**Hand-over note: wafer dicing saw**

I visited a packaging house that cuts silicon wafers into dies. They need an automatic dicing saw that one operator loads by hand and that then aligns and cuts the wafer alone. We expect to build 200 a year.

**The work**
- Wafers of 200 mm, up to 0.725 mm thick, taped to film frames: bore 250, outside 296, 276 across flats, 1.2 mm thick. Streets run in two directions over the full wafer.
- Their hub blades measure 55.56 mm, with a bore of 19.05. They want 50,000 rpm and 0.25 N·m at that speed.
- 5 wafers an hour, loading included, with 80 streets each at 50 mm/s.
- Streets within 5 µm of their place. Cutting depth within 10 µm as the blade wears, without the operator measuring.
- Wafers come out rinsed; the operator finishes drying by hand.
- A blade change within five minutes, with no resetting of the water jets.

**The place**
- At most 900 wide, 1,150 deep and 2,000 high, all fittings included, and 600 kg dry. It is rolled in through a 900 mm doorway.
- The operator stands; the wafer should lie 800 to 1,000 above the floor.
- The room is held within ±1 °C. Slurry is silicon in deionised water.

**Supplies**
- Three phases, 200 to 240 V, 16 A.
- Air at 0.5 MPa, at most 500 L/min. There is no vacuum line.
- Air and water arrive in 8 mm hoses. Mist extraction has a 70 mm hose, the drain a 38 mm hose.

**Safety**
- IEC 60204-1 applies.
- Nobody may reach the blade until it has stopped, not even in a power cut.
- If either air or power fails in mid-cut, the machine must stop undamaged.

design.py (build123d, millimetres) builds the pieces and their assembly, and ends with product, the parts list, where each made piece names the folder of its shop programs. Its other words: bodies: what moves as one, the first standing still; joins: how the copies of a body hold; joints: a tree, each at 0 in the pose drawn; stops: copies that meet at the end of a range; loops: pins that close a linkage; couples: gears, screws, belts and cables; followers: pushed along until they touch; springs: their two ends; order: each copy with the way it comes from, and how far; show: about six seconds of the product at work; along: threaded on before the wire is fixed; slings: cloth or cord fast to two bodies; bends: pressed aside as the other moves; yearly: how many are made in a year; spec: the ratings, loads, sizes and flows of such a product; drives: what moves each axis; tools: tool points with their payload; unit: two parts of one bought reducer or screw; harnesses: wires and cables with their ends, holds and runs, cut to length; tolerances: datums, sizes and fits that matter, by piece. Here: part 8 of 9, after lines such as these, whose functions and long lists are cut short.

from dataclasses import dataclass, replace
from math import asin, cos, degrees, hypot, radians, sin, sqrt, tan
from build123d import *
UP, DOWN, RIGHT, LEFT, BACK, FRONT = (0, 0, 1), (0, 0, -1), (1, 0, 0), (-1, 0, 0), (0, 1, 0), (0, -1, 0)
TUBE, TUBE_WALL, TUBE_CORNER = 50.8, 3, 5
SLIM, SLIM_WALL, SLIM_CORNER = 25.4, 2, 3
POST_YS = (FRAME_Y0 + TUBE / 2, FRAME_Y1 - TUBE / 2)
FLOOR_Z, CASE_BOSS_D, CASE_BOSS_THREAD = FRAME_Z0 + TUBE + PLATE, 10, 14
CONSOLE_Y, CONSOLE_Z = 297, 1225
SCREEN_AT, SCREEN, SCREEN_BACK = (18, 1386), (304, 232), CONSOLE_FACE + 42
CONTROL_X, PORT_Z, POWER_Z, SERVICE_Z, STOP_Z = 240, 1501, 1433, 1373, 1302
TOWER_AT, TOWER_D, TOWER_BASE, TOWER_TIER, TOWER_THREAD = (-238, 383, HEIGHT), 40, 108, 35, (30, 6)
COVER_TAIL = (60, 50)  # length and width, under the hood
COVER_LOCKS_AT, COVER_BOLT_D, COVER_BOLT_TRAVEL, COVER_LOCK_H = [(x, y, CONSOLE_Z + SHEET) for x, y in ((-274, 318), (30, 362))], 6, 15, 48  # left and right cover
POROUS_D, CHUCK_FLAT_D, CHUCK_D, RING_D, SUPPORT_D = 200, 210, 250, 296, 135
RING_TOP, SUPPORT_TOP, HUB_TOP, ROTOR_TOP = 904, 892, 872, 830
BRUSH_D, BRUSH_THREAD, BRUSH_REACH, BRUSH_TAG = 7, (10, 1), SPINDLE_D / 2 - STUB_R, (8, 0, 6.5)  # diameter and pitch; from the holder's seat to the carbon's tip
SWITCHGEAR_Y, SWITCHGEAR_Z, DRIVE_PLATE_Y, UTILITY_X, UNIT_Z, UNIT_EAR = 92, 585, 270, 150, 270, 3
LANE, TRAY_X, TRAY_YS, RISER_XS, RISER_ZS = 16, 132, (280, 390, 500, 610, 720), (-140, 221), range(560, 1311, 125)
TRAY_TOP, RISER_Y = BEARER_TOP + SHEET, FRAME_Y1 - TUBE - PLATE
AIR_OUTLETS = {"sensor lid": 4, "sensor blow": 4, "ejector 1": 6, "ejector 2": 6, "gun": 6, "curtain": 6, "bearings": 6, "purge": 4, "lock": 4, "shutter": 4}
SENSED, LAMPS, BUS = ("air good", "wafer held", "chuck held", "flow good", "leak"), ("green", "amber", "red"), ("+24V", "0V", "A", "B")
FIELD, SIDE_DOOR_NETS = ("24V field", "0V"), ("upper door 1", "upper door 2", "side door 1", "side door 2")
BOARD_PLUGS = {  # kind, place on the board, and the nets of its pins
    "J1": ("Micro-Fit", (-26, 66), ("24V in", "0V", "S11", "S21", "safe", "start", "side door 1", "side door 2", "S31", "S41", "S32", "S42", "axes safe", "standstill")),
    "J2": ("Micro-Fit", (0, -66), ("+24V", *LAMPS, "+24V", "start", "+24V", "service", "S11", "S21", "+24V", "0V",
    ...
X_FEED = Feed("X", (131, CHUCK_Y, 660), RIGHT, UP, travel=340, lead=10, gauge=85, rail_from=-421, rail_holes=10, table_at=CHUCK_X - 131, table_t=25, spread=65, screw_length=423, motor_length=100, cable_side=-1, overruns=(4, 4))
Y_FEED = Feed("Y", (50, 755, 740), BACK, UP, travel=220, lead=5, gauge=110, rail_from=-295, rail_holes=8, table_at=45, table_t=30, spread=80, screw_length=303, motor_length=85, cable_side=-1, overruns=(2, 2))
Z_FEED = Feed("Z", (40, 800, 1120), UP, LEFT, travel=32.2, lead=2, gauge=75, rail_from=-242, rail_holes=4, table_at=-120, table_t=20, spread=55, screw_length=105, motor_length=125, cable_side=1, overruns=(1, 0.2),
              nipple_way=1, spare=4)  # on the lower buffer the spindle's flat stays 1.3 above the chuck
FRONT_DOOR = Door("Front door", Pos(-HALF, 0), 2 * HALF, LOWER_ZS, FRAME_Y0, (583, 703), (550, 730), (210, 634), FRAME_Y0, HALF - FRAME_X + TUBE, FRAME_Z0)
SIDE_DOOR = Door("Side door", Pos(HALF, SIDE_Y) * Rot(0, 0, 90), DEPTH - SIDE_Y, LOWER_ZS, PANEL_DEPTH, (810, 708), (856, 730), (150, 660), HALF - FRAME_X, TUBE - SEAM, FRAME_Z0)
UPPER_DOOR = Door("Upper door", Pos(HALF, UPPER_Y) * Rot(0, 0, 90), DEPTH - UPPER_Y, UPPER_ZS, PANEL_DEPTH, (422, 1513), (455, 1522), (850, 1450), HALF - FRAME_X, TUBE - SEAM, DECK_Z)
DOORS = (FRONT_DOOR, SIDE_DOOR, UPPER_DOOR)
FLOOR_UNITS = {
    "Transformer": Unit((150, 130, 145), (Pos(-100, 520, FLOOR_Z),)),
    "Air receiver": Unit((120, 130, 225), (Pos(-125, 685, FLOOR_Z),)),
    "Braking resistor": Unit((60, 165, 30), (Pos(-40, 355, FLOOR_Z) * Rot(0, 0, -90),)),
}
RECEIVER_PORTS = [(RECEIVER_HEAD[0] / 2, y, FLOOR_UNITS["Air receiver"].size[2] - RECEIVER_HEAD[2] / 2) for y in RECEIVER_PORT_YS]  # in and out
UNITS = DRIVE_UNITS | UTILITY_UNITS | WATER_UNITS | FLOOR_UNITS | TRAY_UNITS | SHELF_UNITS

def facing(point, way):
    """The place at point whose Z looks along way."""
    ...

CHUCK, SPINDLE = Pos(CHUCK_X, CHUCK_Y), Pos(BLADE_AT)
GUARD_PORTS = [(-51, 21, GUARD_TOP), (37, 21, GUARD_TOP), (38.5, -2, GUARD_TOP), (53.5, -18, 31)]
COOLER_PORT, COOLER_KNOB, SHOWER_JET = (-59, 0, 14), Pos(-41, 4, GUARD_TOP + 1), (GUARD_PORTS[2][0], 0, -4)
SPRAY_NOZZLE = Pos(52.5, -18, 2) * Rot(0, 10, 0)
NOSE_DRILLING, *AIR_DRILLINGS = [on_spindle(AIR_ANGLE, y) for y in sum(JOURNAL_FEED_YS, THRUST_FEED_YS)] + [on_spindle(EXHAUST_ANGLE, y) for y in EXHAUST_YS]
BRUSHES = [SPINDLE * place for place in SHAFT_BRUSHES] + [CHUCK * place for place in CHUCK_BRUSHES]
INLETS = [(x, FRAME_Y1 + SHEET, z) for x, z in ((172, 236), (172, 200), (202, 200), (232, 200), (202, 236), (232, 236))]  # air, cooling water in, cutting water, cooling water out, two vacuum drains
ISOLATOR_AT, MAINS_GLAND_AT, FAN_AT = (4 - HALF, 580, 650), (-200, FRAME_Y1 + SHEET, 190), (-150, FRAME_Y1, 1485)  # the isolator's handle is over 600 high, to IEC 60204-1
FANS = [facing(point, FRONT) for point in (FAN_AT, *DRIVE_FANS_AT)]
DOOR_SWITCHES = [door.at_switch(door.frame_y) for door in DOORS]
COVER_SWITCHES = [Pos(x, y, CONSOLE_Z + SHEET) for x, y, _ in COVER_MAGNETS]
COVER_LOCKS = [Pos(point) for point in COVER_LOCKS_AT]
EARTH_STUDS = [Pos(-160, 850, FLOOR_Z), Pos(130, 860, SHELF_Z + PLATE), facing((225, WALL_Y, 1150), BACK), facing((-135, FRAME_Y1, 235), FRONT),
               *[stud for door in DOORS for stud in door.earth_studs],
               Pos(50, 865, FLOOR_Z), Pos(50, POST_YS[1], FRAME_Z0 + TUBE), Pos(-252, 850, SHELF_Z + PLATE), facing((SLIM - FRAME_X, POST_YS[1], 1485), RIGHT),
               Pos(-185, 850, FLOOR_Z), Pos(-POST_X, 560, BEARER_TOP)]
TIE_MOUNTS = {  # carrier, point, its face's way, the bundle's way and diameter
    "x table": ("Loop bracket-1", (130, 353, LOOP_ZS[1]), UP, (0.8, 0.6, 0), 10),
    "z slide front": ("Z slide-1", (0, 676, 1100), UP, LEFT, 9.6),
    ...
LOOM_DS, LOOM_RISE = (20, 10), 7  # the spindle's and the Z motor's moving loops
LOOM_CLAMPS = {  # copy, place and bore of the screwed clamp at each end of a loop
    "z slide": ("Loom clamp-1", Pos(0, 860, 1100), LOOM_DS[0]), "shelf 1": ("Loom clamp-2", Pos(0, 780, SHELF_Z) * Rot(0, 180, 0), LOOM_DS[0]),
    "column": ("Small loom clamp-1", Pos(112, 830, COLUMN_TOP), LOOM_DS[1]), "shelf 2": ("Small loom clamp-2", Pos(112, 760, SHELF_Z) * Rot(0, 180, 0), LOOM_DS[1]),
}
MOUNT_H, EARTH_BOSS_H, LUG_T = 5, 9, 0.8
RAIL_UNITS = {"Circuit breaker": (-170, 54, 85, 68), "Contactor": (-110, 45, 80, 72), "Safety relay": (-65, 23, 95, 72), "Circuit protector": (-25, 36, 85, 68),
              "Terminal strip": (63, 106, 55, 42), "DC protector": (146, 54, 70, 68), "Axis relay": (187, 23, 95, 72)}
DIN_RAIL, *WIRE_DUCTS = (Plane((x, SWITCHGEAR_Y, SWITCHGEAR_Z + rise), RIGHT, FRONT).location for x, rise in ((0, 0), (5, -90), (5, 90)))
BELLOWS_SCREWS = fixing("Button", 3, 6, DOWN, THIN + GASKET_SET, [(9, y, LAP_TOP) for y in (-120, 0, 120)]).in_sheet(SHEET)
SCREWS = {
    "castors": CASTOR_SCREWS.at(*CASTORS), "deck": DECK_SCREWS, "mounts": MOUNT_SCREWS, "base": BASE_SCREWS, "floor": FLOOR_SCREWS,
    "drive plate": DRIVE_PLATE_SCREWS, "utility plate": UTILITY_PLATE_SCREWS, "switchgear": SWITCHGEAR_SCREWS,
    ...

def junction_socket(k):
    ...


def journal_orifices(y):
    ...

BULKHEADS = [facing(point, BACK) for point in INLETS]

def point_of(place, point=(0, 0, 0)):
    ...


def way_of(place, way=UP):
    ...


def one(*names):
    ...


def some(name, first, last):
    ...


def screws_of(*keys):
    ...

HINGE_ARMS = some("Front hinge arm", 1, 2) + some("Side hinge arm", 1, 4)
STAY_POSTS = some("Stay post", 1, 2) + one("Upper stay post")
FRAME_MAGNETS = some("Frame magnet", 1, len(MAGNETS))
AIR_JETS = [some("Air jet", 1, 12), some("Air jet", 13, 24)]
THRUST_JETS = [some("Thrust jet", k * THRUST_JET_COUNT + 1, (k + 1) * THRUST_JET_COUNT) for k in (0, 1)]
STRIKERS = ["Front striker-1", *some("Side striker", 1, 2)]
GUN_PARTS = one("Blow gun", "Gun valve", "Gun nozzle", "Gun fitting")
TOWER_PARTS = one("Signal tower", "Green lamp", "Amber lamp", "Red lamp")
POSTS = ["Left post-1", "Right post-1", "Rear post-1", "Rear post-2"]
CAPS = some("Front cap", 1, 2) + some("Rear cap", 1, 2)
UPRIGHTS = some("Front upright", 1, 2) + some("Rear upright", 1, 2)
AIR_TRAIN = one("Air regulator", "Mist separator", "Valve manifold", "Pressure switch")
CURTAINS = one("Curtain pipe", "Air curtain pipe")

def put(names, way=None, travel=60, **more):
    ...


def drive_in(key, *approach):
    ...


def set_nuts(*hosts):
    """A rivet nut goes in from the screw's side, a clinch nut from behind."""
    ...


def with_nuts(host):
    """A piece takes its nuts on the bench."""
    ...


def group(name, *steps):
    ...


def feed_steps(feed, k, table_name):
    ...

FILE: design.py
def door_steps(door, k, *ribs):
    inside, outside, off_frame = way_of(door.place, BACK), way_of(door.place, FRONT), way_of(door.stay_post[0])
    round_hinge = [(0, 50, 0)] if door is UPPER_DOOR else [(0, 0, 10), (-4, 0, 0), (0, 47, 0), (0, 0, -10)]
    return [
        put(f"Guard switch-{k}", outside), drive_in(f"{door.name} switch"),
        group(door.name, put(f"{door.name}-1"), put([*some("Hinge lug", 2 * k - 1, 2 * k), f"Switch actuator-{k}", f"Earth stud-{4 + 2 * k}", *ribs], inside), put(HINGE_ARMS[2 * k - 2:2 * k], inside),
              put(f"Hinge pin-{2 * k - 1}", DOWN, 25), put(f"Hinge pin-{2 * k}", UP, 25), put([f"Latch-{k}", f"Latch slide-{k}"], outside), put(STRIKERS[k - 1], UP, 15),
              put(f"Door stay-{k}", inside), drive_in(f"{door.name} runner"), put(STAY_POSTS[k - 1], way_of(door.stay_post[0], DOWN), 15)),
        put(f"@{door.name}", outside, 100), drive_in(f"{door.name} hinges", *[way_of(door.place, move) for move in round_hinge]), drive_in(f"{door.name} striker", [SLIM * v for v in inside]),
        put(f"Washer M4-{k}", off_frame, 15), drive_in(f"{door.name} stay", [(110 if door is UPPER_DOOR else 70) * v for v in off_frame]),
    ]


def jet_steps(jets):
    return [put(jets[k::6], way_of(place), 15) for k, place in enumerate(journal_orifices(0))]


def brush_steps(*numbers):
    return [put(f"Carbon brush-{k}", way_of(BRUSHES[k - 1]), BRUSH_REACH + 2) for k in numbers]


def mount_steps(*carriers, travel=15):
    return [put(f"Tie mount-{k}", way, travel) for k, (carrier, _, way, _, _) in enumerate(TIE_MOUNTS.values(), 1) if carrier.split("-")[0] in carriers]


FORWARD, OVER_LEDGE = (0, -150, 0), (0, 0, 130)

ORDER = [
    # Lower frame
    put("Sill-1"), put("Left post-1", FRONT), put("Rear post-1", BACK), put("Side rail-1", LEFT), put(some("Cross rail", 1, 4) + some("Bearer", 1, 2), RIGHT),
    put(["Right post-1", "Rear post-2"], RIGHT), put(["Sill-2", "Side rail-2"], RIGHT), put(CAPS, UP), put(some("Foot bar", 1, 2), DOWN), put(some("Panel boss", 1, 4), LEFT),
    put("Earth stud-5", FRONT), put("Earth stud-7", RIGHT), put("Earth stud-12", UP), put("Earth stud-16", UP), *set_nuts(*POSTS, *some("Sill", 1, 2), *some("Cross rail", 1, 4), *some("Bearer", 1, 2)),
    put(some("Castor fork", 1, 4) + some("Castor wheel", 1, 4), DOWN), drive_in("castors"),
    *[step for k in range(1, 5) for step in (group(f"foot {k}", put(f"Levelling foot-{k}"), put(f"Nut M16-{k}", UP)), put(f"@foot {k}", DOWN))],
    put(some("Mount shim", 1, 3), UP), put(some("Machine mount", 1, 2) + one("Rear machine mount"), UP), drive_in("mounts", (0, 0, -TUBE)), put("Gun union-1", FRONT), put("Post grommet-1", BACK, 30),
    # Electrics and utilities
    group("floor pan", put("Floor pan-1"), put(["Earth stud-1", "Earth stud-11", "Earth stud-15"], UP), *set_nuts("Floor pan-1")), put("@floor pan", path=[(0, 0, 3), (620, 0, 0)]), drive_in("floor"),
    *[put(copy, UP) for copy in one(*FLOOR_UNITS) + some("Wire duct", 3, 4)], drive_in("floor units"), drive_in("front duct", (0, 0, 40)), drive_in("side duct", (0, 0, 40)),
    group("drives", put("Drive plate-1"), *set_nuts("Drive plate-1"), put(some("Servo drive", 1, 4) + one("Spindle inverter", "Mains filter", "Power supply"), FRONT), drive_in("drive units")),
    put("@drives", RIGHT, 560), drive_in("drive plate"),
    group("air train", put(AIR_TRAIN[0]), *[put(copy, FRONT) for k in (1, 2, 3) for copy in (f"Air nipple-{k}", AIR_TRAIN[k])]),
    group("drip tray", put("Drip tray-1"), put("Tray spigot-1", BACK), put(some("Weld stud", 5, 6), UP), put("Leak sensor-1", UP), put(some("Nut M3", 7, 8), UP)),
    group("utilities", put("Utility plate-1"), *set_nuts("Utility plate-1"), put("@air train", RIGHT), put(some("Vacuum ejector", 1, 2) + one("Coolant valve", "Cutting water valve", "Flow switch", "Junction box"), RIGHT),
          drive_in("utility units"), put("@drip tray", RIGHT, 100), drive_in("drip tray")),
    put("@utilities", path=[(0, 0, 4), (0, -80, 0), (220, 0, 0)]), drive_in("utility plate"),
    group("switchgear", put("Switchgear plate-1"), *set_nuts("Switchgear plate-1"), put(["DIN rail-1", *some("Wire duct", 1, 2)], FRONT), drive_in("din rail"), drive_in("ducts"), put(one(*RAIL_UNITS), FRONT)),
    put("@switchgear", FRONT, 100), drive_in("switchgear"), put("Cable tray-1", UP), drive_in("tray"), *mount_steps("Bearer", "Side rail", "Cross rail", "Floor pan", "Drive plate", "Rear post"),
    # Base and slides
    group("base", put("Base-1"), *mount_steps("Base")), put("@base", UP, 300), drive_in("base"), drive_in("base earth"), put("Scale head-1", UP), drive_in("scale head"),
    group("y table", put("Y table-1"), put("Linear scale-1", DOWN)),
    *feed_steps(X_FEED, 1, "X table-1"), with_nuts("Loop bracket-1"), put("@loop bracket-1", UP), drive_in("loop bracket"),
    put(["Energy chain-1", *some("Loop clamp", 1, 2)], UP), drive_in("loop on base"), drive_in("loop on table"), *feed_steps(Y_FEED, 2, "@y table"),
    put("Column-1", UP), drive_in("column"), put(some("Column dowel", 1, 2), UP), *feed_steps(Z_FEED, 3, "Z slide-1"), *mount_steps("Loop bracket", "Column", "Z slide"),
    put(one("Loom clamp", "Small loom clamp"), UP), drive_in("z slide loom"), drive_in("column loom"),
    # Spindle
    group("front journal", put("Front air bearing-1"), *jet_steps(AIR_JETS[0]), put(THRUST_JETS[1], FRONT, 15)),
    group("rear journal", put("Rear air bearing-1"), *jet_steps(AIR_JETS[1])),
    group("thrust ring", put("Thrust air bearing-1"), put(THRUST_JETS[0], BACK, 15)),
    group("stator", put("Stator core-1"), put("Stator winding-1", in_place="wound")),
    group("rotor", put("Spindle shaft-1"), *[put(copy, BACK, 100) for copy in (*some("Rotor magnet", 1, 2), "Rotor sleeve-1")]),
    group("nose", put("Spindle nose-1"), put("@thrust ring", BACK), put(["Channel O-ring-7", *some("Nose O-ring", 1, 2)], BACK), put("Grub screw M3-10", UP)),
    group("lock piston", put("Lock piston-1"), put("Lock seal-1", RIGHT, 15)),
    group("end cap", put("Spindle end cap-1"), put("Spindle socket-1", BACK), drive_in("spindle earth"), put(some("Channel O-ring", 1, 6), FRONT), put("Grub screw M4-1", LEFT), put("Grub screw M4-2", RIGHT)),
    group("spindle", put("Spindle housing-1"), put(some("Grub screw M3", 1, 5), UP), put(some("Grub screw M3", 6, 9), way_of(AIR_DRILLINGS[-1])),
          put("@front journal", FRONT, 80), put("@rear journal", BACK, 400), put("@stator", BACK, 350), put("@rotor", FRONT, 260), put("Brush carrier-1", BACK, 260), *brush_steps(1, 2),
          put("@nose", FRONT), drive_in("nose"), put("@end cap", BACK), drive_in("end cap"), put([*some("Tube fitting", 5, 7), "Silencer-1", "Small fitting-1"], BACK),
          *[put(copy, LEFT, 30) for copy in ("Lock sleeve-1", "Lock spring-1", "@lock piston", "Lock plug-1")]),
    group("saddle", put("Spindle saddle-1"), put(some("Saddle dowel", 1, 3), RIGHT)), put("@saddle", LEFT), drive_in("saddle"), put("@spindle", LEFT), put("Spindle clamp-1", LEFT), drive_in("clamp"),
    *mount_steps("Spindle saddle"),
    # Upper frame
    group("upper frame", put("Deck tie-1"), put("Deck rail-1", LEFT), put("Deck rail-2", RIGHT), put(UPRIGHTS, UP), put(some("Cross tie", 1, 2), UP, 250),
          put(some("Cross tie", 3, 4), UP), put(some("Top rail", 1, 2), UP), put(["Striker stub-1", "Earth stud-9", *some("Case boss", 1, 2)], RIGHT),
          put(some("Panel boss", 5, 8) + some("Case boss", 3, 4) + one("Isolator bracket"), LEFT), put("Earth stud-14", RIGHT),
          *set_nuts(*UPRIGHTS, *some("Cross tie", 1, 4), "Deck tie-1", "Deck rail-2", "Striker stub-1"), *mount_steps("Deck rail", "Front upright", "Cross tie")),
    put("@upper frame", UP, 700), drive_in("deck"), put("Isolator-1", LEFT), put("Panel nut M22-4", RIGHT),
    *map(with_nuts, some("Riser", 1, 2)), *[put(f"@riser-{k}", path=[(0, -30, 0), (0, 0, 1200)]) for k in (1, 2)], drive_in("riser feet"),
    group("shelf", put("Shelf-1"), *set_nuts("Shelf-1"), put(some("Standoff", 1, 4), DOWN), put(["Earth stud-2", "Earth stud-13"], UP), *mount_steps("Shelf"), put("IO board-1", UP), drive_in("board")),
    put("@shelf", path=[(0, 0, 6), (0, 560, 0)]), drive_in("shelf", (0, 60, 0)),
    put(["Loom clamp-2", "Small loom clamp-2"], DOWN), drive_in("shelf looms"), put("Computer-1", UP, 200), drive_in("shelf units"),
    drive_in("riser heads", (0, 60, 0)), *door_steps(FRONT_DOOR, 1),
    group("flow controllers", put("Water plate-1"), put("Controller tray-1", BACK), put("Tray spigot-2", DOWN), *set_nuts("Water plate-1"), *[put(copy, BACK) for copy in some("Flow controller", 1, 5)], drive_in("water units"), put("Port plug-1", LEFT)), put("@flow controllers", BACK), drive_in("water plate", (0, 40, 0)),
    # Water case
    group("sump", put("Sump-1"), put("Sump plate-1", DOWN), put("Sump lid-1", UP), put("Tray spigot-3", UP), put("Drain spigot-1", BACK), put("Strainer-1", FRONT)),
    group("spindle shutter", put("Spindle shutter-1"), put("Spindle wiper-1", FRONT)),
    group("curtains", put(CURTAINS[0]), put(CURTAINS[1], BACK), put(some("Pipe plug", 1, 2), FRONT), put(some("Wall elbow", 1, 2), UP)),
    *map(with_nuts, [*some("End plate", 1, 2), *one("Rear wall", "Partition")]),
    group("water case", put("Apron-1"), *set_nuts("Apron-1"), put(some("Coaming", 1, 2), UP), *[put(f"@end plate-{k}", UP, 100) for k in (1, 2)], put("@rear wall-1", BACK),
          put("@sump", BACK), put(["Mist spigot-1", "Spindle gutter-1", *some("Case bracket", 1, 2)], BACK),
          put("Ceiling-1", FRONT, 140), put("@partition-1", path=[(30, 0, 0), (0, 0, -3), (290, 0, 0)]), put("Drip rail-1", path=[(-30, 0, 0), FORWARD]),
          put("@curtains", path=[(0, -20, 0), (15, 0, 0), (0, 0, 140)]), put("Left wall-1", LEFT), put("Right wall-1", RIGHT), put("Left hood-1", UP),
          put("Hose grommet-1", FRONT), put([*some("Panel nut M12", 1, 2), "Earth stud-3"], BACK),
          put("Spindle shutter guide-1", path=[(0, -30, 12), FORWARD]), put("@spindle shutter", path=[FORWARD]), put("Spindle plate-1", path=[FORWARD]), drive_in("spindle plate", FORWARD),
          put("Scope shutter-1", BACK), put("Scope guide gasket-1", BACK), put("Scope shutter guide-1", BACK), drive_in("scope guide", FORWARD)),
    put("@water case", FRONT, 560), drive_in("case right", (0, 80, 0)), drive_in("case left", (0, 80, 0)),
    # Theta unit, bellows and chuck
    group("hub", put(one("Rotary union", "Union stem")), put(one("Stem O-ring", "Port O-ring"), UP), put("Theta hub-1", UP), drive_in("stem", (0, 0, 40))),
    group("theta", put("Theta housing-1"), put(one("Theta motor", "Theta rotor"), UP, 130), drive_in("theta motor"), put("@hub", UP, 140), drive_in("hub"), put(some("Mini elbow", 1, 2), DOWN),
          *brush_steps(3, 4)),
    put("@theta", UP, 226), drive_in("theta housing"),
    group("table cover", put("Table cover-1"), *set_nuts("Table cover-1"), put(one("Cover collar", "Deck grommet") + some("Deck hose grommet", 1, 3), UP)), put("@table cover", path=[OVER_LEDGE]), drive_in("table cover", OVER_LEDGE),
    put("Bellows gasket-1", path=[OVER_LEDGE, (120, 0, 0)]), put("Bellows gasket-4", path=[(0, 0, 3), (-15, 0, 0), OVER_LEDGE]), put(some("Bellows gasket", 2, 3), path=[OVER_LEDGE]),
    put("Bellows frame-1", path=[OVER_LEDGE, (120, 0, 0)]), put("Bellows frame-4", path=[(0, 0, 3), (-15, 0, 0), OVER_LEDGE]), put(some("Bellows frame", 2, 3), path=[OVER_LEDGE]),
    *[put(screws_of("bellows on case")[k:k + len(BELLOWS_SCREWS.places)], path=[(0, 0, 20), (inward, 0, 0), OVER_LEDGE]) for k, inward in ((0, 120), (len(BELLOWS_SCREWS.places), -30))],
    drive_in("bellows on table", OVER_LEDGE), put(one("Left bellows", "Right bellows"), in_place="opened"),  # laid in folded up, then drawn out
    put(some("Splash spacer", 1, 2), path=[OVER_LEDGE]), put("Splash plate-1", path=[(0, 0, 40), (35, 0, 0), OVER_LEDGE]), drive_in("splash", OVER_LEDGE),
    group("sensor lid", put(one("Lid cylinder", "Lid rod")), *[put(copy, BACK, 15) for copy in ("Nut M3-9", "Sensor lid-1", "Nut M3-10")]),
    group("height sensor", put("Sensor bracket-1"), put("Height sensor-1", UP), drive_in("sensor"), put("@sensor lid", UP), drive_in("lid cylinder")),
    put("@height sensor", path=[(0, 0, 5), (28, 0, 0), OVER_LEDGE]), drive_in("sensor bracket", OVER_LEDGE),
    put(some("Hub O-ring", 1, 2), UP), put("Chuck support-1", UP), drive_in("support"),
    group("chuck", put("Chuck body-1"), put("Porous plate-1", UP), put("Frame ring-1", DOWN), drive_in("frame ring"), put(FRAME_MAGNETS, DOWN), put(some("Frame pin", 1, 2), UP)),
    put("@chuck", turn={"at": point_of(CHUCK * Pos(-RING_D / 2, 0, SUPPORT_TOP)), "axis": FRONT, "angle": 15}, path=[(20, 0, 0), OVER_LEDGE]),
    # Microscope
    group("cylinder", put(one("Shutter cylinder", "Shutter rod")), put("Nut M3-5", FRONT, 15)),
    group("scope", put("Scope arm-1"), put("Lens shutter-1", DOWN), put("@cylinder", path=[(0, 7, 0), (0, 0, 2), (50, 0, 0)]), drive_in("cylinder"), put("Nut M3-6", path=[(0, -6, 0), (40, 0, 0)]),
          put("Camera-1", UP, 90), *mount_steps("Scope arm")),
    put("@scope", FRONT, 450), put("Scope spacer-1", UP, 90), drive_in("arm"),
    group("scope cover", put("Scope hood-1"), put("Scope cheek-1", LEFT), put("Scope cheek-2", RIGHT), put("Scope floor-1", DOWN)),
    put("@scope cover", FRONT, 380), drive_in("scope cover"), put("Lens hood-1", DOWN, 20), drive_in("lens hood", (0, 0, -10), FORWARD),
    # Blade and guard
    group("guard back", put("Guard back-1"), put(some("Cooler pin", 1, 2), FRONT)), put("@guard back", FRONT), drive_in("guard back"), put("Blade flange-1", FRONT), put("Flange screw-1", FRONT), put("Hub blade-1", FRONT), put("Blade nut-1", FRONT),
    put("Guard hood-1", FRONT), drive_in("guard"), put("Shower block-1", FRONT), drive_in("shower"), put("Shower plug-1", FRONT), put("Spray block-1", FRONT), drive_in("spray"),
    put("Spray nozzle-1", way_of(SPRAY_NOZZLE, DOWN), 15), put(some("Tube fitting", 1, 4), UP, 20),
    group("cooler", put("Cooler block-1"), put(one("Front nozzle", "Rear nozzle"), DOWN), put(some("Nozzle plug", 1, 2), RIGHT), put("Tube elbow-1", LEFT), put("Grub screw M3-11", BACK)),
    put("@cooler", LEFT), put("Thumb screw-1", FRONT), put("Cooler knob-1", UP, 15),
    put("Partition skirt-1", path=[(-5, 0, 0), (0, 0, 10)]), drive_in("skirt"),
    # Sliding covers
    put("Cover track-1", RIGHT, 640), drive_in("track"), put("Track pin-1", path=[(0, 0, 12), (25, 0, 0), FORWARD]), put(some("Track pin", 2, 3), path=[(0, 0, 12), FORWARD]),
    group("left handle", put("Handle-1"), put(some("Weld stud", 1, 2), BACK)),
    group("left cover", put("Left cover-1"), put("Cover magnet-1", UP), put("@left handle", FRONT), put(some("Nut M3", 1, 2), BACK)), put("@left cover", path=[(COVER_TAIL[0] + 10, 0, 0), (0, 0, 320)]),
    group("right handle", put("Handle-2"), put(some("Weld stud", 3, 4), BACK)),
    group("right cover", put("Right cover-1"), put("Cover magnet-2", UP), put("Cover end-1", RIGHT), put("@right handle", FRONT), put(some("Nut M3", 3, 4), BACK)), put("@right cover", UP, 320),
    group("guide", put("Cover guide-1"), put("Guide pin-1", BACK)), put("@guide", RIGHT, 640), drive_in("guide"),
    # Console
    group("console", put("Console-1"), put(some("Console boss", 1, 6) + some("Console bracket", 1, 2), BACK), *set_nuts("Console-1", *some("Console bracket", 1, 2)),
          put("Touch screen-1", BACK, 130), drive_in("screen"),
          *[put([f"Cover lock-{k}", f"Cover bolt-{k}"], path=[(0, 0, 20), (45, 0, 0), (0, 120, 0)]) for k in (1, 2)], drive_in("cover lock", (0, 120, 0)),
          put("Hatch plate-1", path=[(0, 0, 15), (0, 30, 0), (50, 20, 0), (0, 80, 0)]), drive_in("hatch", (35, 30, 0), (0, 100, 0)),
          *mount_steps("Console", travel=60),
          put(one("USB port", "Stop plate"), FRONT), put(one("Power switch", "Power key", "Service switch", "Service key"), FRONT), put(one("Stop switch", "Stop button"), FRONT),
          put(["Panel nut M16-1", *some("Panel nut M22", 1, 2)], BACK), put(TOWER_PARTS, UP), put("Panel nut M22-3", DOWN),
          put(some("Guard switch", 4, 5), BACK, 90), drive_in("cover switches", (0, 0, 10), (0, 90, 0))),
    put("@console", path=[(0, 0, COVER_BOLT_TRAVEL), FORWARD]), drive_in("console", (0, TUBE, 0), (0, 60, -115)), put(some("Spare key", 1, 2), FRONT), put(some("Key ring", 1, 2), in_place="opened"),
    # Ducts, doors and panels
    *[step for duct in ("Mist", "Drain") for step in (
        group(f"{duct} hose", put(f"{duct} hose-1"), put(f"{duct} hose clip-1", FRONT), put(f"{duct} hose clip-2", BACK)), put(f"@{duct} hose", BACK, 100))],
    put("Tray hose-1", in_place="threaded"),  # bent onto its two spigots
    put(some("Gun clip", 1, 2), FRONT), put(GUN_PARTS, UP), put("Coiled hose-1", in_place="threaded"),  # the hose is bent into its two sockets
    *door_steps(SIDE_DOOR, 2, *some("Panel rib", 1, 2)), *door_steps(UPPER_DOOR, 3),
    group("duct panel", put("Duct panel-1"), put(["Mist spigot-2", "Drain spigot-2"], BACK, 100)), put("@duct panel", BACK, 100), drive_in("duct panel"),
    group("inlet panel", put("Inlet panel-1"), put(some("Bulkhead union", 1, len(INLETS)) + one("Mains gland"), BACK), put(some("Panel nut M16", 2, len(INLETS) + 1) + ["Panel nut M22-5", "Earth stud-4"], FRONT)),
    put("@inlet panel", BACK), drive_in("inlet panel"),
    group("lower rear panel", put("Lower rear panel-1"), put(some("Fan", 2, 3), FRONT), drive_in("drive fans")), put("@lower rear panel", BACK), drive_in("lower rear"),
    group("upper rear panel", put("Upper rear panel-1"), put("Fan-1", FRONT), drive_in("fan")), put("@upper rear panel", BACK), drive_in("upper rear"),
    group("left panel", put("Lower left panel-1"), put(some("Panel rib", 3, 4), RIGHT)),
    put("@left panel", LEFT), put("Upper left panel-1", LEFT), drive_in("lower left"), drive_in("upper left"), put("Roof-1", UP), drive_in("roof"),
]


# Harnesses
# Mains, 200 to 240 V, three phases and earth, 14 A: gland, isolator, filter, 16 A breaker, contactor, terminals, then the four servo drives and the spindle's inverter.
# Servo drives 1 to 4 feed the X, Y, Z and theta motors, and their serial encoders with 5 V through cables of their own. Their inputs read the home and limit sensors, the Y scale and the height sensor; the Z drive lifts the brake.
# Control, 24 V 10 A: breaker, 5 A protector, transformer, power supply, then the DC protector's branches: computer and camera 6 A, IO board 6 A, the drives' logic 4 A, relays 2 A. The logic stays on when the contactor drops.
# The board feeds screen, tower, cover locks, upper fan and flow controllers behind 3 A, and behind 2 A the junction box with the drives' fans, valves, ejectors, and pressure, flow and leak sensors.
# Both channels of the safety relay (S11 to S12, S21 to S22) run through stop button, left cover, its bolt, upper door, side door and front door; it drops the contactor and the axis relay.
# Its feedback loop runs through the contactor's mirror contact, so that a welded contactor bars the next start.
# Both channels of the axis relay (S31 to S32, S41 to S42) run through the right cover and its bolt; it takes the torque off the four servo drives and the inverter. That cover is released with X and Y parked.
# Both covers' locks get their current through the inverter's standstill contact, so that they stay shut while the blade turns, and without power.
# Contact set-up: two brushes on the floating shaft and two on the chuck's hub, each with its own screened lead to the isolated contact input.
# The loop through each pair is proved before Z comes down; then the blade closes the circuit from pair to pair on the chuck's rim.
# Earth: the mains lead has a stud of its own on the floor pan; the next serves drives, transformer, shelf, water case and inlet panel. Straps bond pan, shelf and base to the frames, and bridge each door's hinges.
# Each motor's cable earths its case and the slide that carries it; the spindle's ends under a screw in the end cap.
# Air, 0.5 MPa: inlet, regulator, separator, manifold, then two ejectors, blow gun, air curtain, lens purge, shaft lock, lens shutter, and the height sensor's lid and blow jet on one valve. The ejectors blow their water out at the rear panel.
# The bearings' valve is normally open, so that the spindle coasts down on air after a power cut; the gun's outlet has no valve.
# The bearings' air then passes a check valve into the receiver. If the supply falls, the pressure switch has the inverter brake the spindle into its resistor.
# Cooling water: inlet, valve, spindle, flow switch, outlet. Cutting water: inlet, triple valve, then the curtain pipe, the height sensor's rinse and five flow controllers for rinse jets, shower, spray and blade cooler.

def end(copy, by, at, out, **more):
    return {"on": copy, "by": by, "at": at, "out": out, **more}


def fitting(copy, place, mouth=0, **more):
    return end(copy, "fitting", point_of(place, (0, 0, mouth)), way_of(place), **more)


def inlet(k):
    return fitting(f"Bulkhead union-{k}", BULKHEADS[k - 1] * Rot(180, 0, 0), 16)


def port(name, number, k=1):
    return fitting(f"{name}-{k}", UNITS[name].places[k - 1] * Pos(UNITS[name].port(number)))


def air_outlet(name):
    return port("Valve manifold", list(AIR_OUTLETS).index(name))


def socket(name, by, point, out=UP, k=1, row=RIGHT, **more):
    """An end on a bought unit; the point and the ways are the unit's own."""
    place = UNITS[name].places[k - 1]
    return end(f"{name}-{k}", by, point_of(place, point), way_of(place, out), row=way_of(place, row), **more)


def receiver_port(k):
    return socket("Air receiver", "fitting", RECEIVER_PORTS[k], RIGHT, row=BACK)


def unit_end(name, by, side, setback, x=0, k=1, **more):
    """An end on one of a unit's two end faces."""
    _, length, height = UNITS[name].size
    return socket(name, by, (x, side * length / 2, height - setback), (0, side, 0), k, **more)


def drive_top(name, k, by, setback, x=0):
    return unit_end(name, by, 1, setback, x, k, keyed="coding pins", fitted_in_place=True)


def terminals(name, side, x=0, pitch=8):
    middle, _, length, height = RAIL_UNITS[name]
    return end(f"{name}-1", "ferrule", point_of(DIN_RAIL, (middle + x, side * length / 2, 22)), (0, 0, side), row=RIGHT, pitch=pitch)


def earth(k, out):
    return end(f"Earth stud-{k}", "ring M5", point_of(EARTH_STUDS[k - 1], (0, 0, EARTH_BOSS_H)), out, row=way_of(EARTH_STUDS[k - 1]))


def lug(key, out):
    """A ring terminal under a screw's head."""
    place = SCREWS[key].places[0]
    return end(*screws_of(key), f"ring M{SCREWS[key].d}", point_of(place, (0, 0, -LUG_T)), out, row=way_of(place))


def end_under(copy, by, place, **more):
    return end(copy, by, point_of(place), way_of(place, DOWN), row=way_of(place, RIGHT), **more)


def sensor_plug(copy, by, place):
    """The cable comes up bare through the casting, gets its housing, and is plugged as the sensor goes on."""
    return end_under(copy, by, place, fitted_in_place=True, after=copy, keyed="each has its own hole")


def on_board(ref):
    return {"board": "IO board-1", "ref": ref}


def tie(copy, at, along):
    return {"tie": copy, "at": at, "along": along}


def breakout(at, along):
    return {"at": at, "along": along}


def on_tray(lane, *diameters):
    """Ties from the tray's rear end forward."""
    return {f"tray {k}": tie("Cable tray-1", (TRAY_X + lane * LANE, y, TRAY_TOP + d / 2), BACK) for k, (y, d) in enumerate(zip(TRAY_YS[::-1], diameters), 1)}


def on_riser(number, side, d):
    """Ties from the riser's head down."""
    return {f"riser {k}": tie(f"Riser-{number}", (RISER_XS[number - 1] + side * LANE / 2, RISER_Y - d / 2, z), UP) for k, z in enumerate(RISER_ZS[::-1], 1)}


def via(*stations, **more):
    return {"via": stations, **more}


def duct_nodes(duct, branches, y, z):
    return {f"{duct} at {x}": breakout((x, y, z), RIGHT) for x in sorted({x for x, _ in branches.values()})}


def duct_runs(duct, number, branches, y, z, out):
    """The trunk lies in the duct, and each branch leaves it through a slot of its own."""
    _, dy, dz = (24 * step for step in out)
    return [via(*duct_nodes(duct, branches, y, z), **{"in": f"Wire duct-{number}"}),
            *[via(f"{duct} at {node}", (x, y, z), (x, y + dy, z + dz), name, dressed=True) for name, (node, x) in branches.items()]]


def cable(first, last, kind, d, nets=(), amps=0.2, pins=(1, 1)):
    """The cores take the pins of both ends in turn, from the two that are named."""
    cores = [[net, str(pins[0] + k), str(pins[1] + k), "green-yellow" if net == "PE" else CORE_COLOURS[k], amps * (net != "PE")] for k, net in enumerate(nets)]
    return {"kind": f"{len(nets)}x{kind}" if nets else kind, "d": d, "from": first, "to": last, **({"cores": cores} if nets else {})}


def hose(first, last, d, colour):
    return cable(first, last, f"PU hose {d}x{HOSE_BORES[d]} {colour}", d)


def wires(first, last, mm2, nets, amps, pins=(1, 1)):
    return [[net, f"{first}.{pins[0] + k}", f"{last}.{pins[1] + k}", f"{mm2} mm2 {'green-yellow' if net == 'PE' else 'black' if net[0] in 'LT' else 'blue'}", amps * (net != "PE")] for k, net in enumerate(nets)]


def lines(stage):
    return [f"L{k} {stage}" for k in (1, 2, 3)]


def channels(guard):
    return [f"{guard} {k}" for k in (1, 2)]


def motor_nets(name):
    extra = {"z": ("z brake", "z brake return"), "spindle": ("thermistor A", "thermistor B")}
    return [*[f"{name} {phase}" for phase in "UVW"], "PE", *extra.get(name, ())]


def motor_cable(name, mm2, d, amps):
    return cable(f"{name} drive", f"{name} motor", f"{mm2} screened robot cable", d, motor_nets(name), amps)


def encoder_cable(name):
    nets = [f"{name} encoder {line}" for line in ("5V", "0V", "data+", "data-")]
    return cable(f"{name} feedback", f"{name} motor", "0.14 screened twisted-pair robot cable", 3.8, nets, pins=(1, len(motor_nets(name)) + 1))


def sensor_cable(sensor, plug, first_pin, d=3):
    return cable(sensor, plug, "0.14 robot cable", d, ("+24V", "0V", sensor), pins=(1, first_pin))


def brush_ends(name, numbers, x):
    """A pair of brushes, and their plug on the contact input."""
    brushes = {f"brush {k}": end(f"Carbon brush-{k}", "solder", point_of(BRUSHES[k - 1], BRUSH_TAG), way_of(BRUSHES[k - 1], RIGHT)) for k in numbers}
    return {**brushes, name: drive_top("Spindle inverter", 1, "M8 3", 25, x)}


def brush_cables(name, numbers):
    return [cable(f"brush {k}", name, "0.14 screened robot cable", 2.4, [f"{name} {pin}"], 0.02, (1, pin)) for pin, k in enumerate(numbers, 1)]


def drive_ends(n, k):
    return {f"{n} drive": drive_top("Servo drive", k, "Mini-Fit 2x3", 20, -7), f"{n} feedback": drive_top("Servo drive", k, "M8 4", 20, 12), f"{n} inputs": drive_top("Servo drive", k, "Micro-Fit 2x6", 42)}


def axis_ends(feed, k):
    n = feed.name.lower()
    sensors = {f"{n} {name}": sensor_plug(f"Limit sensor-{2 * k - 1 + j}", "JST ZH 3", feed.place * feed.limits[j]) for j, name in enumerate(("home", "limit"))}
    return {**drive_ends(n, k), f"{n} motor": end_under(f"{feed.name} motor-1", "lead", feed.place * feed.outlet), **sensors}


def axis_cables(n, amps):
    return [motor_cable(n, 0.5, 6.2 if n == "z" else 5.6, amps), encoder_cable(n), sensor_cable(f"{n} home", f"{n} inputs", 1), sensor_cable(f"{n} limit", f"{n} inputs", 4)]


def harness(name, after, ends, runs, holds=None, **conductors):
    """A run names its ends and holds in turn, with the points where the fitter leads it. Its free lengths come from the cutting list."""
    lengths, named, laid = iter(CUT_LENGTHS.get(name, ())), set(), []
    for run in runs:
        free = "dressed" not in run and "in" not in run
        stations = [step for station in run["via"][:-1] for step in ((station, next(lengths, 0) if free else 0) if isinstance(station, str) else (station,))]
        laid.append({**run, "via": [*stations, run["via"][-1]]})
        named |= {station for station in run["via"] if isinstance(station, str)}
    ends, holds = ({key: value for key, value in table.items() if key in named} for table in (ends, MOUNTED_TIES | (holds or {})))
    return {"name": name, "after": after, "ends": ends, "holds": holds, "runs": laid, **conductors}


def link(name, after, first, last, stations, *kind, holds=None, **more):
    """One cable from unit to unit."""
    return harness(name, after, {"a": first, "b": last}, [via("a", *stations, "b")], holds, cables=[cable("a", "b", *kind, **more)])


def hose_link(name, after, first, last, stations, d, colour):
    return link(name, after, first, last, stations, hose("a", "b", d, colour)["kind"], d)


def junction_plug(k, pins=4):
    return socket("Junction box", f"M8 {pins}", junction_socket(k), keyed="numbered sleeves")


def junction_link(k, name, first, signals, *stations, d=3.4):
    nets = (*FIELD, *signals)
    return link(f"{name} lead", "Guard switch-2", first, junction_plug(k, len(nets) + len(nets) % 2), stations, "0.14 cable", d, nets)


def earth_link(name, after, first, last, *stations):
    return harness(f"{name} earth", after, {"a": first, "b": last}, [via("a", *stations, "b")], wires=wires("a", "b", 2.5, ["PE"], 0))


def fan_lead(k, side=1):
    return end(f"Fan-{k}", "lead", point_of(Pos(FANS[k - 1].position), (side * 42, -25, -30)), FRONT)


def coil(name, k=1):
    _, length, height = UNITS[name].size
    return socket(name, "lead", (0, length / 3, height), k=k)


def network(name, k, side):
    _, length, height = UNITS[name].size
    return socket(name, "RJ45", (0, length / 4 + 12 * side, height), k=k, row=BACK, keyed="any order works")

RISER_SPANS = [RISER_ZS.step] * (len(RISER_ZS) - 1)
CUT_LENGTHS = {  # free lengths of each harness, in the order of its runs
    "Mains lead": [40, 45, 395, 470, 240], "Cabinet": [285, 310, 105, 282, 315, 152, 138, 234, 235, 190, 252, 252, 400, *RISER_SPANS, 250, 470, 215, 360, 370, 290], "Switchgear links": [160],
    "Braking leads": [250, 125], "Receiver air": [505],
    "Inlet panel earth": [130], "Lower frame earth": [105], "Upper frame earth": [100], "Base earth": [300], **{f"{door.name} earth": [215] for door in DOORS},
    "Bonding": [445, *RISER_SPANS, 385, 315, 435, 185, 120], "Console": [120, 245, 162, 240, 250, 275, 160, 235, 175, 140, 155, 175, 235, 205, 160, 265], "Picture": [120], "Touch": [130], "Front port": [180],
    "Board line": [110], "Flow bus": [335, 150], "Fan lead": [325], "Drive fans": [150, 150, 110, 310, 515],
    "Drive network": [220, *RISER_SPANS, 275, 110, 110, 110, 110, 310], "Network to spindle": [125], "Network to z": [125],
    "Network to y": [84], "Network to theta": [84], "X motor": [190, 115, 95], "X sensors": [255, 155, 185, 100, 230], "Y axis": [390, 110, 110, 110, 230, 135, 130, 135, 170, 175, 300, 120],
    "X table": [61, 88, 88, 125, 208, 130, 345, 160, 252, 135, 130, 495, 465, 120, 224, 246, 232, 160, 210, 225, 440, 295, 200, 185],
    "Y carriage": [142, 210, 195, 222, 222, 185, 220, 205, 185, 340, 620, 330, *RISER_SPANS, 335, 240, 245, 175, 185, 480, 230, 265, 110, 110, 110, 110, 215, 210, 135, 130, 305, 180, 195, 210, 310, 385, 120, 165, 330, 280, 260, 110, 115, 310, 200],
    "Spindle leads": [90, 162, 175], "Leak sensor lead": [290], "Chuck ejector lead": [195], "Wafer ejector lead": [210], "Pressure switch lead": [210], "Manifold lead": [250], "Flow switch lead": [70],
    "Cutting valve lead": [175], "Coolant valve lead": [260], "Side door lead": [150, 545, 275], "Air inlet": [155], "Cooling water inlet": [320], "Cutting water inlet": [375],
    "Cooling water outlet": [215, 265], "Vacuum drain": [325, 375, 230, 235], "Ejector 1 air": [150], "Ejector 2 air": [215], "Gun air": [275, 140, 120, 420], "Wet side": [220, 300, 305, 320, 280, 270, 285, 205, 205, 210],
    "Cutting water": [290, 300, 310, 320, 330, 46, 385, 130, 215, 210, 240, 200],
}
CORE_COLOURS = ("brown", "blue", "black", "white", "grey", "pink", "red", "violet", "green", "yellow", "orange",
                "white-brown", "white-blue", "white-black", "white-red", "white-green", "white-grey", "white-pink", "white-yellow", "white-violet", "white-orange", "brown-grey", "brown-pink", "brown-blue")
HOSE_BORES = {4: 2.5, 6: 4, 8: 5}
MOUNTED_TIES = {name: tie(f"Tie mount-{k}", point_of(facing(point, way), (0, 0, MOUNT_H + d / 2)), along) for k, (name, (_, point, way, along, d)) in enumerate(TIE_MOUNTS.items(), 1)}
MOUNTED_TIES |= {name: {"by": copy, "at": point_of(place, (0, 0, LOOM_RISE + d / 2)), "along": BACK} for name, (copy, place, d) in LOOM_CLAMPS.items()}
RISER, TRAY = ([f"{name} {k + 1}" for k in range(len(rows))] for name, rows in (("riser", RISER_ZS), ("tray", TRAY_YS)))
FITTING_H, DUCT_Y, FLOOR_DUCT_Z = 23.5, SWITCHGEAR_Y - 22, FLOOR_Z + 18
LOWER_DUCT_Z, UPPER_DUCT_Z = (duct.position.Z for duct in WIRE_DUCTS)
GUARD_FITTINGS = [*[fitting(f"Tube fitting-{k}", SPINDLE * Pos(point), FITTING_H) for k, point in enumerate(GUARD_PORTS, 1)], fitting("Tube elbow-1", SPINDLE * Pos(COOLER_PORT) * Pos(-21, 0), FITTING_H)]
DRIVES = {"x": ("Servo drive", 1), "spindle": ("Spindle inverter", 1), "z": ("Servo drive", 3), "y": ("Servo drive", 2), "theta": ("Servo drive", 4)}  # from right to left
LOGIC = ("24V logic", "0V")
SENSOR_HOSES = {"rinse": "yellow", "blow": "blue", "lid": "blue"}
FLOOR_BRANCHES = {"supply in": (-200, -180), "supply out": (-200, -155), "filter in": (-150, -130), "filter out": (-80, -105), "theta": (-30, -55), "y": (-30, -5), "z": (70, 45), "spindle": (98, 120), "x": (98, 195),
                  "theta logic": (-80, -30), "y logic": (-30, 20), "z logic": (98, 70), "spindle logic": (98, 145), "x logic": (98, 220)}  # breakout and slot
LOWER_BRANCHES = {"breaker": (-75, -170), "contactor": (-75, -95), "relay": (-50, -70), "protector": (0, -20), "drives in": (0, 30), "drives left": (35, 55), "drives right": (60, 80),
                  "doors": (60, 105), "24 V in": (110, 130), "24 V out": (110, 155), "axis relay": (110, 180)}
UPPER_BRANCHES = {"breaker": (-145, -170), "contactor": (-145, -120), "relay": (-45, -70), "protector": (-45, -20), "doors": (70, 105), "24 V": (100, 130), "axis relay": (100, 180)}
FLOOR_DUCT, LOWER_DUCT, UPPER_DUCT = (FLOOR_BRANCHES, POST_YS[0], FLOOR_DUCT_Z), (LOWER_BRANCHES, DUCT_Y, LOWER_DUCT_Z), (UPPER_BRANCHES, DUCT_Y, UPPER_DUCT_Z)
CONSOLE_ENDS = {  # the end, and how many pins of the board's plug it takes
    "tower": (end("Signal tower-1", "M8 4", point_of(Pos(TOWER_AT), (0, 0, 20)), DOWN), 4),
    "power key": (end("Power switch-1", "solder", (CONTROL_X, CONSOLE_Y + 42, POWER_Z), BACK, row=RIGHT, pitch=6), 2),
    "service key": (end("Service switch-1", "solder", (CONTROL_X, CONSOLE_Y + 42, SERVICE_Z), BACK, row=RIGHT, pitch=6), 2),
    "stop": (end("Stop switch-1", "ferrule", (CONTROL_X, CONSOLE_Y + 48, STOP_Z), BACK, row=RIGHT, pitch=4), 2),
    "screen": (end("Touch screen-1", "pluggable 3.81 2", (-70, SCREEN_BACK, 1445), BACK, row=RIGHT), 2),
    "upper door": (end("Guard switch-3", "lead", point_of(DOOR_SWITCHES[2], (-18, 0, 6)), FRONT), 2),
    "left cover": (end("Guard switch-4", "lead", point_of(COVER_SWITCHES[0], (0, 13, 7)), BACK), 0),
    "left lock": (end("Cover lock-1", "ferrule", point_of(COVER_LOCKS[0], (0, 10, COVER_LOCK_H - 6)), BACK, row=RIGHT, pitch=3.2), 2),
    "right cover": (end("Guard switch-5", "lead", point_of(COVER_SWITCHES[1], (0, 13, 7)), BACK), 2),
    "right lock": (end("Cover lock-2", "ferrule", point_of(COVER_LOCKS[1], (0, 0, COVER_LOCK_H)), UP, row=RIGHT, pitch=3.2), 4),
}
CONSOLE_PINS = [1 + sum(count for _, count in list(CONSOLE_ENDS.values())[:k]) for k in range(len(CONSOLE_ENDS))]

HARNESSES = [
    harness("Mains lead", "@inlet panel",
            {"site": {"by": "open", "at": point_of(Pos(MAINS_GLAND_AT), (0, 40, 0)), "out": FRONT}, "strip": {"by": "strip", "at": point_of(Pos(MAINS_GLAND_AT), (0, -45, 0)), "along": FRONT},
             "isolator": end("Isolator-1", "ferrule", point_of(Pos(ISOLATOR_AT), (45, 0, 4)), RIGHT, row=BACK, pitch=6), "earth": earth(15, LEFT)},
            [via("site", "gland", "strip"), via("strip", (-205, 862, 230), (-236, 872, 430), "mains up", (-262, 830, 670), (-205, 640, 675), "isolator", cover="conduit 10"), via("strip", (-230, 850, 215), (-258, 845, 175), "earth")],
            {"gland": {"by": "Mains gland-1", "at": MAINS_GLAND_AT, "along": FRONT}},
            cables=[cable("site", "strip", "2.5 cable", 11.8, [*lines("mains"), "PE"], 14)], wires=wires("strip", "isolator", 2.5, lines("mains"), 14) + wires("strip", "earth", 2.5, ["PE"], 0, (4, 1))),
    harness("Cabinet", "@flow controllers",
            {"isolator": end("Isolator-1", "ferrule", point_of(Pos(ISOLATOR_AT), (45, 0, -4)), RIGHT, row=BACK, pitch=6), "earth": earth(1, FRONT),
             **{f"filter {name}": unit_end("Mains filter", "ferrule", -1, 20, x, pitch=8) for name, x in (("in", -17), ("out", 17))},
             **{f"supply {name}": unit_end("Power supply", "ferrule", -1, 20, x, pitch=8) for name, x in (("in", -14), ("out", 16))},
             **{name: socket("Transformer", "ferrule", (x, -62, 60), FRONT, pitch=8) for name, x in (("primary", -20), ("secondary", 20))},
             **{n: unit_end(name, "ferrule", -1, 22, k=k, pitch=6) for n, (name, k) in DRIVES.items()},
             **{f"{n} logic": unit_end(name, "ferrule", -1, 50, 11 + 10 * (n == "spindle"), k, pitch=3.5) for n, (name, k) in DRIVES.items()},
             "breaker": terminals("Circuit breaker", -1), "contactor": terminals("Contactor", -1, 10), "relay": terminals("Safety relay", -1, pitch=3.5), "protector": terminals("Circuit protector", -1),
             **{name: terminals(unit, -1, LOWER_BRANCHES[name][1] - RAIL_UNITS[unit][0], 5)
                for unit, names in (("Terminal strip", ("drives in", "drives left", "drives right", "doors")), ("DC protector", ("24 V in", "24 V out"))) for name in names},
             "axis relay": terminals("Axis relay", -1, pitch=3.2),
             "board": on_board("J1"), "board utilities": on_board("J3"), "computer": unit_end("Computer", "pluggable 5.08 2", 1, 50, -110), "junction": socket("Junction box", "lead", (-45, 0, 12), LEFT, row=BACK)},
            [via("isolator", (-200, 590, 590), "mains down", (-234, 650, 220), "mid node", cover="conduit 13"), via("earth", (-200, 812, 150), "rear node", cover="sleeve"), via("rear node", "mid node", "side node", **{"in": "Wire duct-4"}),
             via("primary", (-150, 400, 200), (-240, 300, 178), "floor 1", cover="conduit 7"), via("secondary", (-120, 380, 205), (-240, 295, 165), "floor 1", cover="conduit 7"),
             via("side node", "floor 1", "corner", cover="conduit 17"), via("corner", (-228, POST_YS[0], FLOOR_DUCT_Z), "floor at -200", dressed=True), *duct_runs("floor", 3, *FLOOR_DUCT, BACK),
             via("floor at 70", (25, POST_YS[0], FLOOR_DUCT_Z), "trunk foot", dressed=True), via("trunk foot", "front rail", cover="braid"),
             via("front rail", (0, 23, 455), (-25, 23, LOWER_DUCT_Z), (-25, DUCT_Y, LOWER_DUCT_Z), "rail at 0", dressed=True),
             *duct_runs("rail", 1, *LOWER_DUCT, UP),
             via("front rail", (-40, 40, 365), "under front rail", (-240, 110, 385), "left rail 3", "left rail 2", "left rail 1", (-230, 820, 375), (-135, 880, 450), *RISER[::-1], cover="ties"),
             via(RISER[-1], (-100, 870, 420), "rear bearer", (30, 660, 250), "floor 2", (100, 385, 170), (150, 380, 190), "junction"),
             via("riser 1", (-150, 830, 1430), (-180, 720, 1490), "board", cover="ties"), via("riser 1", (-135, 830, 1430), (-146, 720, 1500), "board utilities"), via("riser 1", (-110, 865, 1440), (-40, 870, 1477), "computer")],
            {"rear node": breakout((-232, 780, FLOOR_DUCT_Z), BACK), "mid node": breakout((-232, 590, FLOOR_DUCT_Z), BACK),
             "side node": breakout((-232, 390, FLOOR_DUCT_Z), BACK), "corner": breakout((-228, 105, FLOOR_DUCT_Z), BACK),
             "trunk foot": breakout((20, 52, 195), (-0.1, -0.25, 1)), **on_riser(1, 1, 15),
             **duct_nodes("floor", *FLOOR_DUCT), **duct_nodes("rail", *LOWER_DUCT)},
            cables=[cable("board utilities", "junction", "0.25 cable", 9.8, BOARD_PLUGS["J3"][2], 0.5)],
            wires=[*wires("isolator", "filter in", 4, lines("switched"), 14), *wires("filter out", "breaker", 4, lines("filtered"), 14), *wires("contactor", "drives in", 2.5, lines("drives"), 12),
                   *wires("earth", "drives in", 2.5, ["PE"], 0, (1, 4)),
                   *[wire for pair in (("drives left", "z"), ("z", "y"), ("y", "theta"), ("drives right", "spindle"), ("spindle", "x")) for wire in wires(*pair, 2.5, [*lines("drives"), "PE"], 9 if "spindle" in pair else 3)],
                   *wires("protector", "primary", 0.75, lines("control")[:2], 1.5), *wires("secondary", "supply in", 0.75, ("T1", "T2"), 1.5), *wires("theta", "supply in", 1.5, ["PE"], 0, (4, 3)),
                   *wires("earth", "primary", 1.5, ["PE"], 0, (1, 3)),
                   *wires("supply out", "24 V in", 1.5, ("24V supply", "0V"), 9), *wires("24 V out", "board", 0.75, ("24V in", "0V"), 3), *wires("24 V out", "computer", 1.5, ("24V computer", "0V"), 4, (3, 1)),
                   *wires("24 V out", "x logic", 0.5, LOGIC, 1.5, (5, 1)), *[wire for a, b in zip(DRIVES, list(DRIVES)[1:]) for wire in wires(f"{a} logic", f"{b} logic", 0.5, LOGIC, 1.2)],
                   *wires("axis relay", "x logic", 0.5, channels("STO"), 0.1, (6, 3)), *[wire for a, b in zip(DRIVES, list(DRIVES)[1:]) for wire in wires(f"{a} logic", f"{b} logic", 0.5, channels("STO"), 0.1, (3, 3))],
                   *wires("relay", "board", 0.5, ("S11", "S21", "safe", "start"), 0.1, (1, 3)), *wires("doors", "board", 0.5, channels("side door"), 0.1, (1, 7)),
                   *wires("axis relay", "board", 0.5, ("S31", "S41", "S32", "S42", "axes safe"), 0.1, (1, 9)), *wires("spindle logic", "board", 0.5, ["standstill"], 0.45, (5, 14))]),
    harness("Switchgear links", "Guard switch-1",
            {"breaker": terminals("Circuit breaker", 1), "contactor": terminals("Contactor", 1, pitch=6), "relay": terminals("Safety relay", 1, pitch=3.2), "protector": terminals("Circuit protector", 1),
             "doors": terminals("Terminal strip", 1, 42, 5), "24 V": terminals("DC protector", 1, -16, 5), "axis relay": terminals("Axis relay", 1, pitch=3.5),
             "front door": end("Guard switch-1", "lead", point_of(DOOR_SWITCHES[0], (-18, 0, 6)), LEFT)},
            [*duct_runs("rail", 2, *UPPER_DUCT, DOWN), via("front door", (165, 32, 725), (135, 45, UPPER_DUCT_Z), "rail at 100")], duct_nodes("rail", *UPPER_DUCT),
            wires=[*wires("breaker", "contactor", 2.5, lines("protected"), 14), *wires("contactor", "protector", 2.5, lines("protected")[:2], 1.5), *wires("24 V", "relay", 0.75, ("24V relays", "0V"), 0.5),
                   *wires("relay", "contactor", 0.75, ("0V", "coil"), 0.3, (2, 4)), *wires("contactor", "axis relay", 0.75, ("0V", "coil"), 0.1, (4, 1)),
                   *wires("relay", "contactor", 0.5, channels("feedback"), 0.1, (6, 6)),
                   *wires("doors", "front door", 0.5, channels("side door"), 0.1), *wires("front door", "relay", 0.5, ("S12", "S22"), 0.1, (3, 4))]),
    harness("Braking leads", "@drives", {"resistor": unit_end("Braking resistor", "lead", 1, 12, pitch=6), "inverter": unit_end("Spindle inverter", "ferrule", 1, 115, -35, pitch=6)},
            [via("resistor", (85, 335, 180), (95, 282, 260), "drive plate", (95, 272, 392), "inverter", cover="sleeve")], wires=wires("resistor", "inverter", 1.5, ("DC link", "chopper"), 2)),
    harness("Bonding", "@water case", {"floor": earth(1, RIGHT), "shelf": earth(2, LEFT), "case": earth(3, UP)},
            [via("floor", (-125, 865, 200), *RISER[::-1], (-100, 875, 1440), "shelf"), via("riser 1", (-150, 830, 1395), "shelf 4", (-60, 560, 1410), (150, 540, 1410), "shelf 5", (235, 450, 1350), "case earth", "case")],
            on_riser(1, -1, 6), wires=wires("floor", "shelf", 2.5, ["PE"], 0) + wires("floor", "case", 2.5, ["PE"], 0)),
    earth_link("Inlet panel", "@inlet panel", earth(1, BACK), earth(4, DOWN), (-145, 915, 160)),
    earth_link("Lower frame", "@floor pan", earth(11, RIGHT), earth(12, RIGHT), (90, 893, 148)),
    earth_link("Upper frame", "@shelf", earth(13, BACK), earth(14, DOWN), (-258, 902, 1440)),
    earth_link("Base", "Scale head-1", lug("base earth", BACK), earth(16, FRONT), (-235, 490, 635), (-270, 495, 500)),
    *[earth_link(door.name, f"@{door.name}", earth(3 + 2 * k, DOWN), earth(4 + 2 * k, DOWN), point_of(door.place, (door.post_x + 7, door.frame_y / 2, door.hinge_zs[0] + 50))) for k, door in enumerate(DOORS, 1)],
    harness("Console", "@console", {"board": on_board("J2"), **{name: plug for name, (plug, _) in CONSOLE_ENDS.items()}},
            [via("board", (-160, 510, 1480), "console 1", (-130, 415, 1435), (-70, 445, 1433), "console 2", "console 3", (245, 490, 1432), "console 4", (290, 790, 1500), "upper door", cover="ties"),
             via("console 1", (-200, 400, 1450), (-238, 383, 1540), "tower", cover="sleeve"), via("console 1", (-120, 400, 1450), "screen"),
             via("console 1", (-215, 400, 1425), "console left", (-285, 395, 1270), "left cover", cover="sleeve"), via("console left", (-300, 370, 1290), "left lock"),
             *[via("console 3", (235, 425, 1432), *points, name, cover="sleeve") for name, *points in (("power key",), ("service key", (240, 390, 1400)), ("stop", (240, 395, 1340)), ("right cover", (290, 380, 1410), "console right", (295, 395, 1270)))],
             via("console 2", (75, 440, 1435), (60, 385, 1410), "right lock", cover="sleeve")],
            wires=[wire for (name, (_, count)), pin in zip(CONSOLE_ENDS.items(), CONSOLE_PINS) for wire in wires("board", name, 0.5, BOARD_PLUGS["J2"][2][pin - 1:pin - 1 + count], 1, (pin, 1))]
            + wires("stop", "left cover", 0.5, channels("stop"), 0.1, (3, 1)) + wires("left cover", "left lock", 0.5, channels("left cover"), 0.1, (3, 3))
            + wires("left lock", "upper door", 0.5, channels("left bolt"), 0.1, (5, 3)) + wires("right cover", "right lock", 0.5, channels("right cover"), 0.1, (3, 5))),
    link("Picture", "@console", unit_end("Computer", "HDMI", -1, 50, -70), end("Touch screen-1", "HDMI", (30, SCREEN_BACK, 1450), BACK, row=RIGHT), (), "HDMI cable", 5),
    link("Touch", "@console", unit_end("Computer", "USB-A", -1, 50, -20), end("Touch screen-1", "USB-B", (80, SCREEN_BACK, 1450), BACK, row=RIGHT), (), "USB cable", 4),
    link("Front port", "@console", unit_end("Computer", "USB-A", -1, 50, 110), end("USB port-1", "lead", (CONTROL_X, CONSOLE_Y + 22, PORT_Z), BACK), (), "USB cable", 4),
    link("Board line", "@shelf", on_board("J5"), socket("Computer", "pluggable 3.81 3", (-140, -64, 60), LEFT, row=BACK), (), "0.25 screened cable", 4, BUS[1:]),
    link("Flow bus", "@flow controllers", on_board("J4"), coil("Flow controller"), ((-205, 690, 1475), (-215, 765, 1435), "shelf 3"), "0.25 screened cable", 4.8, BUS, amps=0.4),
